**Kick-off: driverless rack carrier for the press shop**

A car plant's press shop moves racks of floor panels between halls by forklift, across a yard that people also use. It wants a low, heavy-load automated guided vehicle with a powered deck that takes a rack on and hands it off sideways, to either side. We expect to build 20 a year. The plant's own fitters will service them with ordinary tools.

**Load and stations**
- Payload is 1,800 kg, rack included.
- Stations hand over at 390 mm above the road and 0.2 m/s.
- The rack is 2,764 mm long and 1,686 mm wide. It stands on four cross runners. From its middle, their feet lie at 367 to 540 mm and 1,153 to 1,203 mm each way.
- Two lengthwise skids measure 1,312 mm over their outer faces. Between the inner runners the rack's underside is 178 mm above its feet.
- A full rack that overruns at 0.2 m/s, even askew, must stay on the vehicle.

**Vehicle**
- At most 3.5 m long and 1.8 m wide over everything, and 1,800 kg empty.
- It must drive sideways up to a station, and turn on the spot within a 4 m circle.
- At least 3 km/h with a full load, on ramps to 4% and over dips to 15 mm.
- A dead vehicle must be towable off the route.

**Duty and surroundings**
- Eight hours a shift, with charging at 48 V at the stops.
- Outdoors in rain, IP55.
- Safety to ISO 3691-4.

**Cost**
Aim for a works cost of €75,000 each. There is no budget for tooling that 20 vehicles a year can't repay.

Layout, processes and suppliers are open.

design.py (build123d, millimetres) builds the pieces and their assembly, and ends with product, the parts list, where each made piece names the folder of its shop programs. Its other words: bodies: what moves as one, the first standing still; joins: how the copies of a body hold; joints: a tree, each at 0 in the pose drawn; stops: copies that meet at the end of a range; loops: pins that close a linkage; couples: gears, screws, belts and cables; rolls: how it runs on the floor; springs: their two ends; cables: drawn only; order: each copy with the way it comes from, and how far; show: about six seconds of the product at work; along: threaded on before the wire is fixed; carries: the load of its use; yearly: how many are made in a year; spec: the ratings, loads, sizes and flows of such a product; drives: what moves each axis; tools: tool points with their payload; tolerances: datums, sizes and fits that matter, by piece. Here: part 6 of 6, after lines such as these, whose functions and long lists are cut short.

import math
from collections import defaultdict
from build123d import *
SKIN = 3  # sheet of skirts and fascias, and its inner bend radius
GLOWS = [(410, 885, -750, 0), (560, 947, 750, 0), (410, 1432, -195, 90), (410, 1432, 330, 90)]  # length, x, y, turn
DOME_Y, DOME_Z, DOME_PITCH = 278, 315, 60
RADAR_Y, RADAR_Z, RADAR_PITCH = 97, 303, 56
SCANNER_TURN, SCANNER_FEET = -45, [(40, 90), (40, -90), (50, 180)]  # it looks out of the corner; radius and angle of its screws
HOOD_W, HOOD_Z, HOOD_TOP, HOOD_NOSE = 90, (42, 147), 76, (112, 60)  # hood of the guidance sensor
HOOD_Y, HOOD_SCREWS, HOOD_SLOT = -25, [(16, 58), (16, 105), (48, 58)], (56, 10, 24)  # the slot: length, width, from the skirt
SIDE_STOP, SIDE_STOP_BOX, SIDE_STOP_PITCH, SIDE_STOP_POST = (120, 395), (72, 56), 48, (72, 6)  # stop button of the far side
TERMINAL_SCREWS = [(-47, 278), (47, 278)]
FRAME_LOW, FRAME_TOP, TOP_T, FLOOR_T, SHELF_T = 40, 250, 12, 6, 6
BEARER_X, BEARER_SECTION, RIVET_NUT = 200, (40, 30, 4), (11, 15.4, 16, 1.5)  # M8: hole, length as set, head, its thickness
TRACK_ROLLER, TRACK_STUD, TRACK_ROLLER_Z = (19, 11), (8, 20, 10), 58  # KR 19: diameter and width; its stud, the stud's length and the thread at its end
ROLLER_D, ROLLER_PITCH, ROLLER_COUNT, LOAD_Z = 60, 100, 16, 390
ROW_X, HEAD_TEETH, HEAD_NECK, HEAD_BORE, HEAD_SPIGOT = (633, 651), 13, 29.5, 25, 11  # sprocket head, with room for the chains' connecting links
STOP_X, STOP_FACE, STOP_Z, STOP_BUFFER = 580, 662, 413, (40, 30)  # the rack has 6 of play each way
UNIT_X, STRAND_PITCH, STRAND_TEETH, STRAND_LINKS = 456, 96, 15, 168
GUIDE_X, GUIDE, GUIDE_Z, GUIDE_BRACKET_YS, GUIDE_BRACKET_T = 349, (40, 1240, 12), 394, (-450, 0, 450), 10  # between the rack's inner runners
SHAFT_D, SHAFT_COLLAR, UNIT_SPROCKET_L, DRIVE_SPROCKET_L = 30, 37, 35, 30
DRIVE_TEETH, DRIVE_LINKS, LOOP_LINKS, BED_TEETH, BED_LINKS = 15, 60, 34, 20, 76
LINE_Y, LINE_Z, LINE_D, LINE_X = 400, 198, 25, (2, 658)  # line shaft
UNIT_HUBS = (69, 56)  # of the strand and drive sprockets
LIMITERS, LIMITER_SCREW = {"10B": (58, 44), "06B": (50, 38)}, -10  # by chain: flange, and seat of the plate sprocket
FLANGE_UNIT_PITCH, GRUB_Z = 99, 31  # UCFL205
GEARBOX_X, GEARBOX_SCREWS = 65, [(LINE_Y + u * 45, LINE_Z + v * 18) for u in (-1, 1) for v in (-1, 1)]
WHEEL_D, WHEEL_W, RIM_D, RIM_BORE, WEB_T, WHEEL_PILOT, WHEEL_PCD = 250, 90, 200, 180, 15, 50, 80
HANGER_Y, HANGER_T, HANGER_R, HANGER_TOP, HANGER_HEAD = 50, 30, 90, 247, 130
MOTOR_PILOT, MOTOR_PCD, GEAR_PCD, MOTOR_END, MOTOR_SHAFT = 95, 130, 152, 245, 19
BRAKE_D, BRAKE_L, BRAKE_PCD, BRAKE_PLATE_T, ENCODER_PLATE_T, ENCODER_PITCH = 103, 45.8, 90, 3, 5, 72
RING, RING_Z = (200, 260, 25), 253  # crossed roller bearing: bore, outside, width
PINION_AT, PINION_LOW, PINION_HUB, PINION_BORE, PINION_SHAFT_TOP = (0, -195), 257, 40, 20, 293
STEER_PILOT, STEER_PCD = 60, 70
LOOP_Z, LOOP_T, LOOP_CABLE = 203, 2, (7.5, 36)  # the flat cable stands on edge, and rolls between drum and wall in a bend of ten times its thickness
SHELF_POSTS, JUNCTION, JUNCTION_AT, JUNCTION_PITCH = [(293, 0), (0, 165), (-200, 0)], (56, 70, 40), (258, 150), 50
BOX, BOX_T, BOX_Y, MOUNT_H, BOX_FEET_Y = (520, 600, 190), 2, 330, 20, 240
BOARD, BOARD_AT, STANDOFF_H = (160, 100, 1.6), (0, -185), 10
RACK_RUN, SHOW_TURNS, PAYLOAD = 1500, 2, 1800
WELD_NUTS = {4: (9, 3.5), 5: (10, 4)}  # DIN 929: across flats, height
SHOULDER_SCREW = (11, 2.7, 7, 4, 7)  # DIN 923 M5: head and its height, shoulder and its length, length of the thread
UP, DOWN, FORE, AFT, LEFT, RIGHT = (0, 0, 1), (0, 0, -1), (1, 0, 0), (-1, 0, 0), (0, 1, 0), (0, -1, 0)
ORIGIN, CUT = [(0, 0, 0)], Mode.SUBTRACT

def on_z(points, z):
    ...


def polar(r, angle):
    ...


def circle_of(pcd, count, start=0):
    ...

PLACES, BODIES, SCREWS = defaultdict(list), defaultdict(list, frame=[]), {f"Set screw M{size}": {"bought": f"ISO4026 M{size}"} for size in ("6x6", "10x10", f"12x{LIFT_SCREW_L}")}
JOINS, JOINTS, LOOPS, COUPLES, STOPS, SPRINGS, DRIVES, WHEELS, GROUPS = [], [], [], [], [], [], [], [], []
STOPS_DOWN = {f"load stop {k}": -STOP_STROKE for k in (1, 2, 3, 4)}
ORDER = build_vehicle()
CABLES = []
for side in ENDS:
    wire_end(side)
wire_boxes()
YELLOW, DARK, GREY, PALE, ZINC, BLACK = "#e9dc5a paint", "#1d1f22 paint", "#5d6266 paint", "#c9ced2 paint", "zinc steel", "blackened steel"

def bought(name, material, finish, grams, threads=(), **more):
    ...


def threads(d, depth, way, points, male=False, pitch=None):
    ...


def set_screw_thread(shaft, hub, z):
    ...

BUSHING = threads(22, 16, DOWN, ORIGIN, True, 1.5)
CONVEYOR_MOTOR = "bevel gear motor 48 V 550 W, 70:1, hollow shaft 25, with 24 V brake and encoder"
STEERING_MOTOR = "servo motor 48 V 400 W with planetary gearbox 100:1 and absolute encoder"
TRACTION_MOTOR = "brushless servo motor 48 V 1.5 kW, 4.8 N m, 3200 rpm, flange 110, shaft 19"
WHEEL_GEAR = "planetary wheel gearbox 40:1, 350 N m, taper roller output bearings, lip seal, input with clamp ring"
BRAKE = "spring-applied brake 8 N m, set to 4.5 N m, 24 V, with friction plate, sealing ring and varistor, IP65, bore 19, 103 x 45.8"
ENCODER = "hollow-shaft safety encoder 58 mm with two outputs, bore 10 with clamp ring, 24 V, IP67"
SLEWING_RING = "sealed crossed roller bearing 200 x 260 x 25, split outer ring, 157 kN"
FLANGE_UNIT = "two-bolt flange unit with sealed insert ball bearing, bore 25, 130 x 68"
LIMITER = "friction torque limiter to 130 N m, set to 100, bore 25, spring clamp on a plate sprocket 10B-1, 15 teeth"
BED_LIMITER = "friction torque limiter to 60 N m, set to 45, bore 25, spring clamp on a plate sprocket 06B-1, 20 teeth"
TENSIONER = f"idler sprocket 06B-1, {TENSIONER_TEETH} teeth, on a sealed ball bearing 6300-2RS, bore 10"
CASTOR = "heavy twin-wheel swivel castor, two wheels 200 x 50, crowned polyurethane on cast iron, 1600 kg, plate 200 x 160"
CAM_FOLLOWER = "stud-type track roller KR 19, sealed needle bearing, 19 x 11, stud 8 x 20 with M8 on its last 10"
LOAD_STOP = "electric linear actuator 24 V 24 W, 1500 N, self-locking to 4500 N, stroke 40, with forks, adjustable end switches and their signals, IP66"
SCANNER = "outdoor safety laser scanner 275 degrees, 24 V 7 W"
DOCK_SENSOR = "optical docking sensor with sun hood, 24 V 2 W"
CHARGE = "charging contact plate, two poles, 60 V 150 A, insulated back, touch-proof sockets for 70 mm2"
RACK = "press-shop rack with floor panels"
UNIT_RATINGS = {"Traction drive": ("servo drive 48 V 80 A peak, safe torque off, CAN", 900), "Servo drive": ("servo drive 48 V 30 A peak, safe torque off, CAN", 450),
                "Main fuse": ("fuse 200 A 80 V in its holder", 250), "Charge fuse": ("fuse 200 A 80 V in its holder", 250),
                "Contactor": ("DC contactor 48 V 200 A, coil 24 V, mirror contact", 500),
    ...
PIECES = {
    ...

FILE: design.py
    "Large washer M8": bought("large or penny washer ISO7093 M8, 24 x 2, zinc steel", "steel", ZINC, 6),
    "Door washer": bought("large washer ISO7093 M8, 24 x 2, steel, painted red", "steel", "#d9694f paint", 6),
    "Gasket spacer": bought("spacer ring 12 x 6.4 x 4, zinc steel", "steel", ZINC, 2.5),
    "Weld stud": bought("weld stud M6 x 20, ISO 13918 PT, steel 4.8, copper plated", "steel", "copper", 4, threads(6, 18, UP, [(0, 0, 2)], True)),
    **{f"Weld nut M{d}": bought(f"hexagon weld nut DIN 929 M{d}, steel", "steel", "steel", 2, threads(d, high, UP, ORIGIN)) for d, (_, high) in WELD_NUTS.items()},
    "Rivet nut": bought("steel rivet nut M8 x 20.5 with flat head, as set in a 4 mm wall", "steel", ZINC, 7, threads(8, 8, UP, [(0, 0, -RIVET_NUT[1])])),
    "Shoulder screw": bought("slotted pan head screw with shoulder DIN 923 M5, shoulder 7 x 4", "steel", ZINC, 4, threads(5, SHOULDER_SCREW[4], DOWN, ORIGIN, True)),
    "Key 8": bought("parallel key DIN6885 A 8 x 7 x 25, steel C45", "steel", "steel", 10),
    "Key 6": bought("parallel key DIN6885 A 6 x 6 x 20, steel C45", "steel", "steel", 5),
    "Circlip": bought("shaft circlip DIN 471 17 x 1, groove 16.2 x 1.1", "spring steel", BLACK, 1, flexible=True),
    "Bush": bought("wrapped composite bush 40 x 44 x 20", "steel", "bronze", 40),
    "Pawl bush": bought("wrapped composite bush 17 x 19 x 20", "steel", "bronze", 9),
    "Wiper": bought("wiper seal 40 x 47 x 4, NBR lip in a steel case", "steel", "black rubber", 6),
    "Slewing ring outer": bought(SLEWING_RING, "steel", "steel", 2283), "Slewing ring inner": bought(SLEWING_RING, "steel", "steel", 1717),
    "Flange bearing": bought(FLANGE_UNIT, "cast iron", "blue paint", 535), "Flange bearing ring": bought(FLANGE_UNIT, "steel", "steel", 86, threads(6, 4.3, FORE, [(-16.8, 0, GRUB_Z)])),
    "Torque limiter": bought(LIMITER, "steel", BLACK, 480, set_screw_thread(LINE_D, LIMITERS["10B"][0], LIMITER_SCREW)), "Limiter sprocket": bought(LIMITER, "steel", BLACK, 190),
    "Bed limiter": bought(BED_LIMITER, "steel", BLACK, 340, set_screw_thread(LINE_D, LIMITERS["06B"][0], LIMITER_SCREW)), "Bed sprocket": bought(BED_LIMITER, "steel", BLACK, 70),
    "Tensioner sprocket": bought(TENSIONER, "steel", BLACK, 80), "Tensioner ring": bought(TENSIONER, "steel", "steel", 13),
    "Strand sprocket": bought("sprocket 12B-1, 15 teeth, bore 30, keyway 8", "steel", BLACK, 1020, set_screw_thread(SHAFT_D, UNIT_HUBS[0], UNIT_SPROCKET_L / 2)),
    "Drive sprocket": bought("sprocket 10B-1, 15 teeth, bore 30, keyway 8", "steel", BLACK, 520, set_screw_thread(SHAFT_D, UNIT_HUBS[1], DRIVE_SPROCKET_L / 2)),
    "Roller chain": bought(f"roller chain 06B-1, simplex, {LOOP_LINKS} pitches", "steel", BLACK, 133),
    "Bed chain": bought(f"roller chain 06B-1, simplex, {BED_LINKS} pitches", "steel", BLACK, 242),
    "Drive chain": bought(f"roller chain 10B-1, simplex, {DRIVE_LINKS} pitches", "steel", BLACK, 890),
    "Strand chain": bought(f"roller chain 12B-1 with straight plates, simplex, {STRAND_LINKS} pitches", "steel", BLACK, 4100),
    "Conveyor motor": bought(CONVEYOR_MOTOR, "aluminium", DARK, 11000, threads(8, 16, DOWN, [(y - LINE_Y, z - LINE_Z, GEARBOX_X) for y, z in GEARBOX_SCREWS])),
    "Conveyor motor output": bought(CONVEYOR_MOTOR, "steel", "steel", 800),
    "Steering motor": bought(STEERING_MOTOR, "steel", DARK, 4200, threads(6, 14, DOWN, on_z(circle_of(STEER_PCD, 4, 45), 0))),

    "Steering motor output": bought(STEERING_MOTOR, "steel", "steel", 170, threads(8, 15, DOWN, [(0, 0, PINION_SHAFT_TOP - RING_Z)])),
    "Traction motor": bought(TRACTION_MOTOR, "aluminium", DARK, 5200, threads(5, 14, DOWN, on_z(circle_of(BRAKE_PCD, 3, 90), MOTOR_END))),
    "Traction rotor": bought(TRACTION_MOTOR, "steel", "steel", 2600),
    "Wheel gear": bought(WHEEL_GEAR, "steel", GREY, 4900, threads(10, 12, DOWN, on_z(circle_of(GEAR_PCD, 4), HANGER_Y))),
    "Wheel gear output": bought(WHEEL_GEAR, "steel", "steel", 3100, threads(10, 20, UP, on_z(circle_of(WHEEL_PCD, 6), WEB_T - WHEEL_W / 2))),
    "Wheel gear input": bought(WHEEL_GEAR, "steel", "steel", 220),
    "Brake": bought(BRAKE, "steel", ZINC, 1530), "Brake disc": bought(BRAKE, "steel", "steel", 144), "Brake seal": bought(BRAKE, "rubber", "black rubber", 14),
    "Encoder": bought(ENCODER, "aluminium", "aluminium", 220), "Encoder hub": bought(ENCODER, "steel", "steel", 30),
    "Tyre": bought("press-on band tyre 250 x 90, bore 200, grooved solid rubber on a steel band, 800 kg", "steel", "black rubber", 4000),
    "Limit switch": bought("flat inductive switch 24 V, PNP, 4 mm", "PBT", "#e08a1e plastic", 25),
    "Angle sensor": bought("touchless magnetic angle sensor, two channels, 24 V, IP69K", "PBT", "black plastic", 50),
    "Angle magnet": bought("position magnet in the head of an M8 x 12 screw", "aluminium", "aluminium", 4, threads(8, 12, DOWN, ORIGIN, True)),
    "Shelf post": bought("male-female hexagon standoff M6 x 50 + 10, 10 across flats, zinc steel", "steel", ZINC, 33,
                         threads(6, 10, UP, [(0, 0, RING_Z - LOOP_Z)], True) + threads(6, 14, UP, ORIGIN)),
    "Loop junction": bought("junction box with a grip for flat cable and four keyed sockets, 80 A, IP67", "PA6", "black plastic", 180, threads(5, 12, UP, on_z(circle_of(JUNCTION_PITCH, 2, 90), 0))),
    "Castor plate": bought(CASTOR, "steel", ZINC, 3600), "Castor fork": bought(CASTOR, "steel", ZINC, 3100), "Castor wheel": bought(CASTOR, "cast iron", "#b5651d plastic", 4200),
    "Stop actuator": bought(LOAD_STOP, "aluminium", DARK, 950), "Stop actuator rod": bought(LOAD_STOP, "steel", "steel", 250),
    "Stop buffer": bought("polyurethane buffer 40 x 30, 90 Shore A, stud M8 x 20", "TPU", "black rubber", 65, threads(8, 20, DOWN, ORIGIN, True)),
    "Track roller stud": bought(CAM_FOLLOWER, "steel", "steel", 19, threads(TRACK_STUD[0], TRACK_STUD[2], UP, [(0, 0, -TRACK_STUD[1])], True)), "Track roller": bought(CAM_FOLLOWER, "steel", "steel", 12),
    "Battery": bought("lithium iron phosphate battery 48 V 300 Ah, heated, with fuse, thermistors, shunt and protection board (BMS) with CAN and two permit contacts", "steel", DARK, 180000),
    **{name: bought(text, "aluminium", "aluminium", grams) for name, (text, grams) in UNIT_RATINGS.items()},
    "Isolator": bought("battery isolator switch 48 V 250 A, flush mounted, with lockable handle", "PA6", "#c0202a plastic", 450),
    "Rubber mount": bought("rubber buffer mount 30 x 20 M8, two studs 20 mm", "steel", "black rubber", 50, threads(8, 20, DOWN, ORIGIN, True) + threads(8, 20, UP, [(0, 0, MOUNT_H)], True)),
    "Cable entry plate": bought("sealed cable entry plate for 14 cables to 16 mm, IP65", "PA6", "black plastic", 170),
    "Box gland": bought("nylon cable gland M25x1.5, IP68, with an insert for up to five cables", "PA6", "black plastic", 20, threads(25, 9, DOWN, ORIGIN, True, 1.5)),
    "Gland nut": bought("nylon lock nut M25x1.5, hexagon 32, 6 thick", "PA6", "black plastic", 3, threads(25, 6, UP, ORIGIN, pitch=1.5)),
    "Filter fan": bought("filter fan 24 V 5 W, 55 m3/h, with thermostat, IP55", "ABS", "#c9ced2 plastic", 300),
    "Outlet filter": bought("outlet filter for a filter fan, 92 x 92, IP55", "ABS", "#c9ced2 plastic", 90),
    "Cable gland": bought("nylon cable gland M20x1.5 for cables of 7 to 12 mm", "PA6", "black plastic", 10, threads(20, 9, DOWN, ORIGIN, True, 1.5)),
    "Drain plug": bought("nylon breather drain M12x1.5, IP66", "PA6", "black plastic", 2, threads(12, 6, DOWN, ORIGIN, True, 1.5)),
    "Duct bush": bought("nylon cable bush for a 50 mm hole, with flange and crush ribs", "PA6", "black plastic", 6),
    "Cable bush": bought("nylon cable bush for a 24 mm hole, with flange and crush ribs", "PA6", "black plastic", 2),
    "Rail bush": bought("nylon cable bush for a 16 mm hole, with flange and crush ribs", "PA6", "black plastic", 1),
    "Distribution box": bought("sensor and actuator distribution box with CAN node, 16 M12 ports, two of them reversing on a supply of their own, 24 V 8 A, IP67", "PBT", "black plastic", 350),
    "Standoff": bought("male-female hexagon standoff M3 x 10 + 4, 5.5 across flats, brass", "brass", "brass", 2, threads(3, 4, DOWN, ORIGIN, True) + threads(3, 7, DOWN, [(0, 0, STANDOFF_H)])),
    "Antenna": bought("puck antenna for WLAN, stud M16x1.5", "ASA", "black plastic", 160, threads(16, 14, DOWN, ORIGIN, True, 1.5)),
    "Antenna nut": bought("thin panel nut M16x1.5, hexagon 19, 2.8 thick, brass", "brass", "nickel", 3, threads(16, 2.8, UP, ORIGIN, pitch=1.5)),
    "Stop button": bought("mushroom head 40 mm of an emergency stop, latching, for a 22 mm hole, works 2 NC, IP66", "PA6", "#c0202a plastic", 45, BUSHING),
    "Push button": bought("lit push button head for a 22 mm hole, 24 V, works 1 NO", "PA6", "#c9ced2 plastic", 25, BUSHING),
    "Key switch": bought("key selector head for a 22 mm hole, 2 positions, works 1 NO", "zinc", DARK, 70, BUSHING),
    "Contact block": bought("contact block with fixing ring for 22 mm panel devices, 24 V 2 A", "PA6", "black plastic", 35, threads(22, 16, DOWN, ORIGIN, pitch=1.5)),
    "Sealed contact block": bought("encapsulated contact block for a 22 mm stop button, 2 NC, 24 V 2 A, with panel gasket and M12 socket, IP67", "PA6", "black plastic", 60,
                                   threads(22, 16, DOWN, ORIGIN, pitch=1.5)),
    "Stop collar": bought("yellow legend plate 90 mm for a stop button", "ABS", "#e8c820 plastic", 7),
    "End collar": bought("yellow legend plate 60 mm for a stop button", "ABS", "#e8c820 plastic", 3),
    "Stop box": bought("yellow enclosure for one 22 mm stop button, with 2 NC contacts, 24 V 2 A, IP66", "PC", "#e8c820 plastic", 160,
                       threads(22, 16, DOWN, [(0, 0, SIDE_STOP_BOX[1])], pitch=1.5) + threads(5, 12, UP, on_z(circle_of(SIDE_STOP_PITCH * math.sqrt(2), 4, 45), 0))),
    "Type plate": bought("self-adhesive type plate 60 x 70", "aluminium", "aluminium", 11),
    "Sounder": bought("panel sounder 24 V 2 W, 95 dB", "ABS", "#c9ced2 plastic", 110),
    "Terminal strip": bought("terminal strip, 12 poles, 24 V 10 A", "PA6", "grey plastic", 70, threads(5, 10, UP, [(x, 0, 0) for x, _ in TERMINAL_SCREWS])),
    "Scanner": bought(SCANNER, "aluminium", "black plastic", 2300, threads(5, 12, UP, on_z([polar(*foot) for foot in SCANNER_FEET], FRAME_LOW + SHELF_T))),
    "Scanner ring": bought(SCANNER, "aluminium", "#c9ced2 plastic", 30), "Scanner cap": bought(SCANNER, "PC", "#8d9499 plastic", 200),
    "Docking sensor": bought(DOCK_SENSOR, "PBT", "black plastic", 140), "Docking sensor hood": bought(DOCK_SENSOR, "PBT", "#8d9499 plastic", 20),
    "Load sensor": bought("diffuse light sensor 24 V 1 W, PNP", "PBT", "black plastic", 40),
    "Reflector": bought("reflector 72 x 18 for the stations' light barriers", "acrylic", "#d8cfc4 plastic", 8),
    "Track reader": bought("magnet ruler that reads the markers in the road, 380 mm, 24 V 3 W, CAN, IP67", "aluminium", "black plastic", 600),
    "Ultrasonic sensor": bought("ultrasonic area sensor 24 V 3 W", "ASA", "#d6d6d0 plastic", 380, threads(4, 10, UP, on_z(circle_of(DOME_PITCH, 2, 90), 0))),
    "Radar sensor": bought("radar sensor 77 GHz, 24 V 4 W", "PBT", "black plastic", 300, threads(4, 10, UP, on_z(circle_of(RADAR_PITCH, 2, 90), 0))),
    "Guidance sensor": bought("forward camera with lamp for the markers on doors and stations, 24 V 6 W", "aluminium", "black plastic", 700,
                              [t for s in (-1, 1) for t in threads(4, 10, (0, -s, 0), [(x, s * (HOOD_W / 2 - SKIN), HOOD_Z[1] - z) for x, z in HOOD_SCREWS])]),
    "Charging block": bought(CHARGE, "PA6", "black plastic", 440), "Charging pads": bought(CHARGE, "copper", "copper", 550),
    "Light strip": bought("LED signal strip 355 x 28, 24 V 4 W, IP67", "PC", "#cfd2d4 plastic", 110),
    **{f"Glow {part} {length}": bought(f"red LED strip light {length} mm, 24 V 6 W, IP67", *make) for length, *_ in GLOWS
       for part, make in (("strip", ("PC", "#f0402c plastic", length // 4)), ("caps", ("PA6", "black plastic", 20)))},
    "Rack frame": bought(RACK, "steel", "#131416 paint", 190000, prop=True), "Rack guards": bought(RACK, "steel", "#c9a832 paint", 22000, prop=True),
    "Rack upright": bought(RACK, "steel", ZINC, 6000, prop=True), "Rack ties": bought(RACK, "steel", ZINC, 4000, prop=True), "Panel stack": bought(RACK, "steel", "steel", 330000, prop=True),
}

product = {
    "name": "Heavy-load automated guided vehicle with a transverse roller deck",
    "yearly": 20,
    "pieces": PIECES,
    "bodies": dict(BODIES),
    "joins": JOINS,
    "joints": JOINTS,
    "stops": STOPS,
    "loops": LOOPS,
    "couples": COUPLES,
    "springs": SPRINGS,
    "drives": DRIVES,
    "rolls": {"along": [1, 0, 0], "wheels": WHEELS, "driven_by": "front wheel"},
    "tools": [{"on": "Top plate-1", "at": [0, 0, LOAD_Z], "payload_kg": PAYLOAD}],  # the load lies on both beds, which the top plates bear
    # Rails
    #   48 V pack: battery 300 Ah with its own fuse, 70 mm2 leads, isolator, main fuse 200 A, 80 mm2 flexible busbars; all returns meet on the negative bar.
    #   48 V charging, 150 A, 70 mm2, fuse 200 A: contactors 3 and 4 switch both poles, so the pads are dead until the vehicle has docked.
    #   48 V drives, 208 A if all peak at once, for seconds: contactors 2 and 1 in series with precharge, then branch fuses: 80 A and 16 mm2 to each traction drive, 30 A and 4 mm2 to each servo drive.
    #   24 V, 20 A: converter, on a 15 A fuse ahead of the contactors. Two of its fused outputs have a 7 mm red link each, 2 x 1.5 mm2:
    #     12 A to the output board alone, which draws 8.7 A through its 12 A plug; 10 A to the safety controller, and on to computer and radio switch (2 x 1 mm2), 8 A in all.
    #     The board's four outputs switch the plus; 0 V is common, and is never broken.
    #   24 V load stops, 4 A: output 4, then the safety relay's 6 A fuse and its two contacts in series; a 6 mm red cable to each distribution box, which feeds nothing else from it.
    # Loads and inputs
    #   2 traction motors, 35 A and 70 A peak: traction drives (80 A), 14 mm orange cable. 2 traction encoders: one output to the same drive, one to the safety controller, 6 mm green cables.
    #   2 traction brakes, 1 A: two-pole outputs of the safety controller, 5 mm yellow cable. Motor, encoder and brake cross the steering axis in one flat cable (3 x 6 mm2 and screened cores).
    #   2 steering motors, 20 A peak, with their encoders: servo drives 1 and 2 (30 A), 10 mm orange hybrid cable. 4 limit switches: the same drives, 4 mm cable.
    #     These drives' current limit is set to 6 A, the steering's peak torque, which guards key, gears and dog when a wheel is blocked.
    #   2 angle sensors on the steering axes: safety controller, 5 mm yellow cable. From speed and angle it picks the scanners' fields.
    #   Conveyor motor, 28 A peak, with its encoder: servo drive 3, 10 mm orange hybrid cable. Its brake, 0.8 A: safety controller, by the 4 mm link and the same cable.
    #   4 stop actuators, 1 A, with their end signals: the reversing ports of each bed's distribution box, by 4 mm leads. The vehicle drives only while all four report locked.
    #   Lights, radar and ultrasonic sensors: its other ports, by 4 mm leads. Its 10 mm trunk ends on the safety controller's terminals,
    #     and carries CAN, the end stop button's two channels and 2.3 A from output 1 or 2, which stay on through a stop.
    #   Battery: charge, current, cell voltages and temperatures go by CAN to the navigation computer (5 mm violet cable), which sends the vehicle to charge at 30%.
    #     Its permit contacts go to the safety controller (5 mm yellow cable): full, frozen or hot cells open contactors 3 and 4, and empty ones stop the vehicle, with a reserve left for the 24 V.
    #   2 scanners, 7 mm yellow cable; 4 docking sensors, 5 mm; 4 load sensors, 4 mm; the far side's stop button, 5 mm: safety controller.
    #   2 track readers, 5 mm violet cable, and the guidance camera, 6 mm: navigation computer.
    #   Control box, 9 mm cable to the safety controller: its stop button's two channels, buttons, key and sounder (output board 3).
    #   A stop button or a scanner opens the safety relay at once; the controller reads it back before each start. The drives ramp down at 0.7 m/s2 under the speed monitor (stop category 1).
    #     At rest, after 1.7 s or off that ramp, it opens contactors 1 and 2, the drives' torque-off inputs (6 mm yellow link) and both poles of each brake.
    #   The drives take their orders by CAN (5 mm violet link).
    #   Filter fan, 0.2 A: a fused output of the converter, 4 mm cable. It takes the power box's 130 W out at 7 K over the air.
    "cables": CABLES,
    "order": ORDER,
    "tolerances": {"together": [["Hanger", "Swivel hub"]]},
    "show": [{"move": {"front wheel": 360}, "seconds": 1.5},
             {"move": {"front steering": 90, "rear steering": 90}, "seconds": 1},
             {"move": {"front steering": 0, "rear steering": 0, **STOPS_DOWN}, "seconds": 1},
             {"move": {"conveyor": -360 * SHOW_TURNS, "rack": round(SHOW_TURNS * BED_TEETH / HEAD_TEETH * math.pi * ROLLER_D)}, "seconds": 2.5}],
    "carries": [{"on": [f"Roller tube-{k + 1}" for k in range(2 * ROLLER_COUNT)], "newtons": round(9.81 * PAYLOAD)}],  # the four strands share the load in use
    "spec": {"grams": 1400000, "volts": 48, "watts": 4800, "ip": 55, "run_hours": 8,
             "loads": [{"on": "Stop pawl-2", "newtons": 13500, "way": list(LEFT), "at": [STOP_X, STOP_FACE + STOP_BUFFER[1], STOP_Z]},  # a full rack meets one stop at 0.2 m/s, with the conveyor pushing
                       {"on": "Rack guide-1", "newtons": 2900, "way": list(AFT), "at": [GUIDE_X - 8, GUIDE[1] / 2 - 40, GUIDE_Z + GUIDE[2] / 2]}]},  # centring a full rack
}
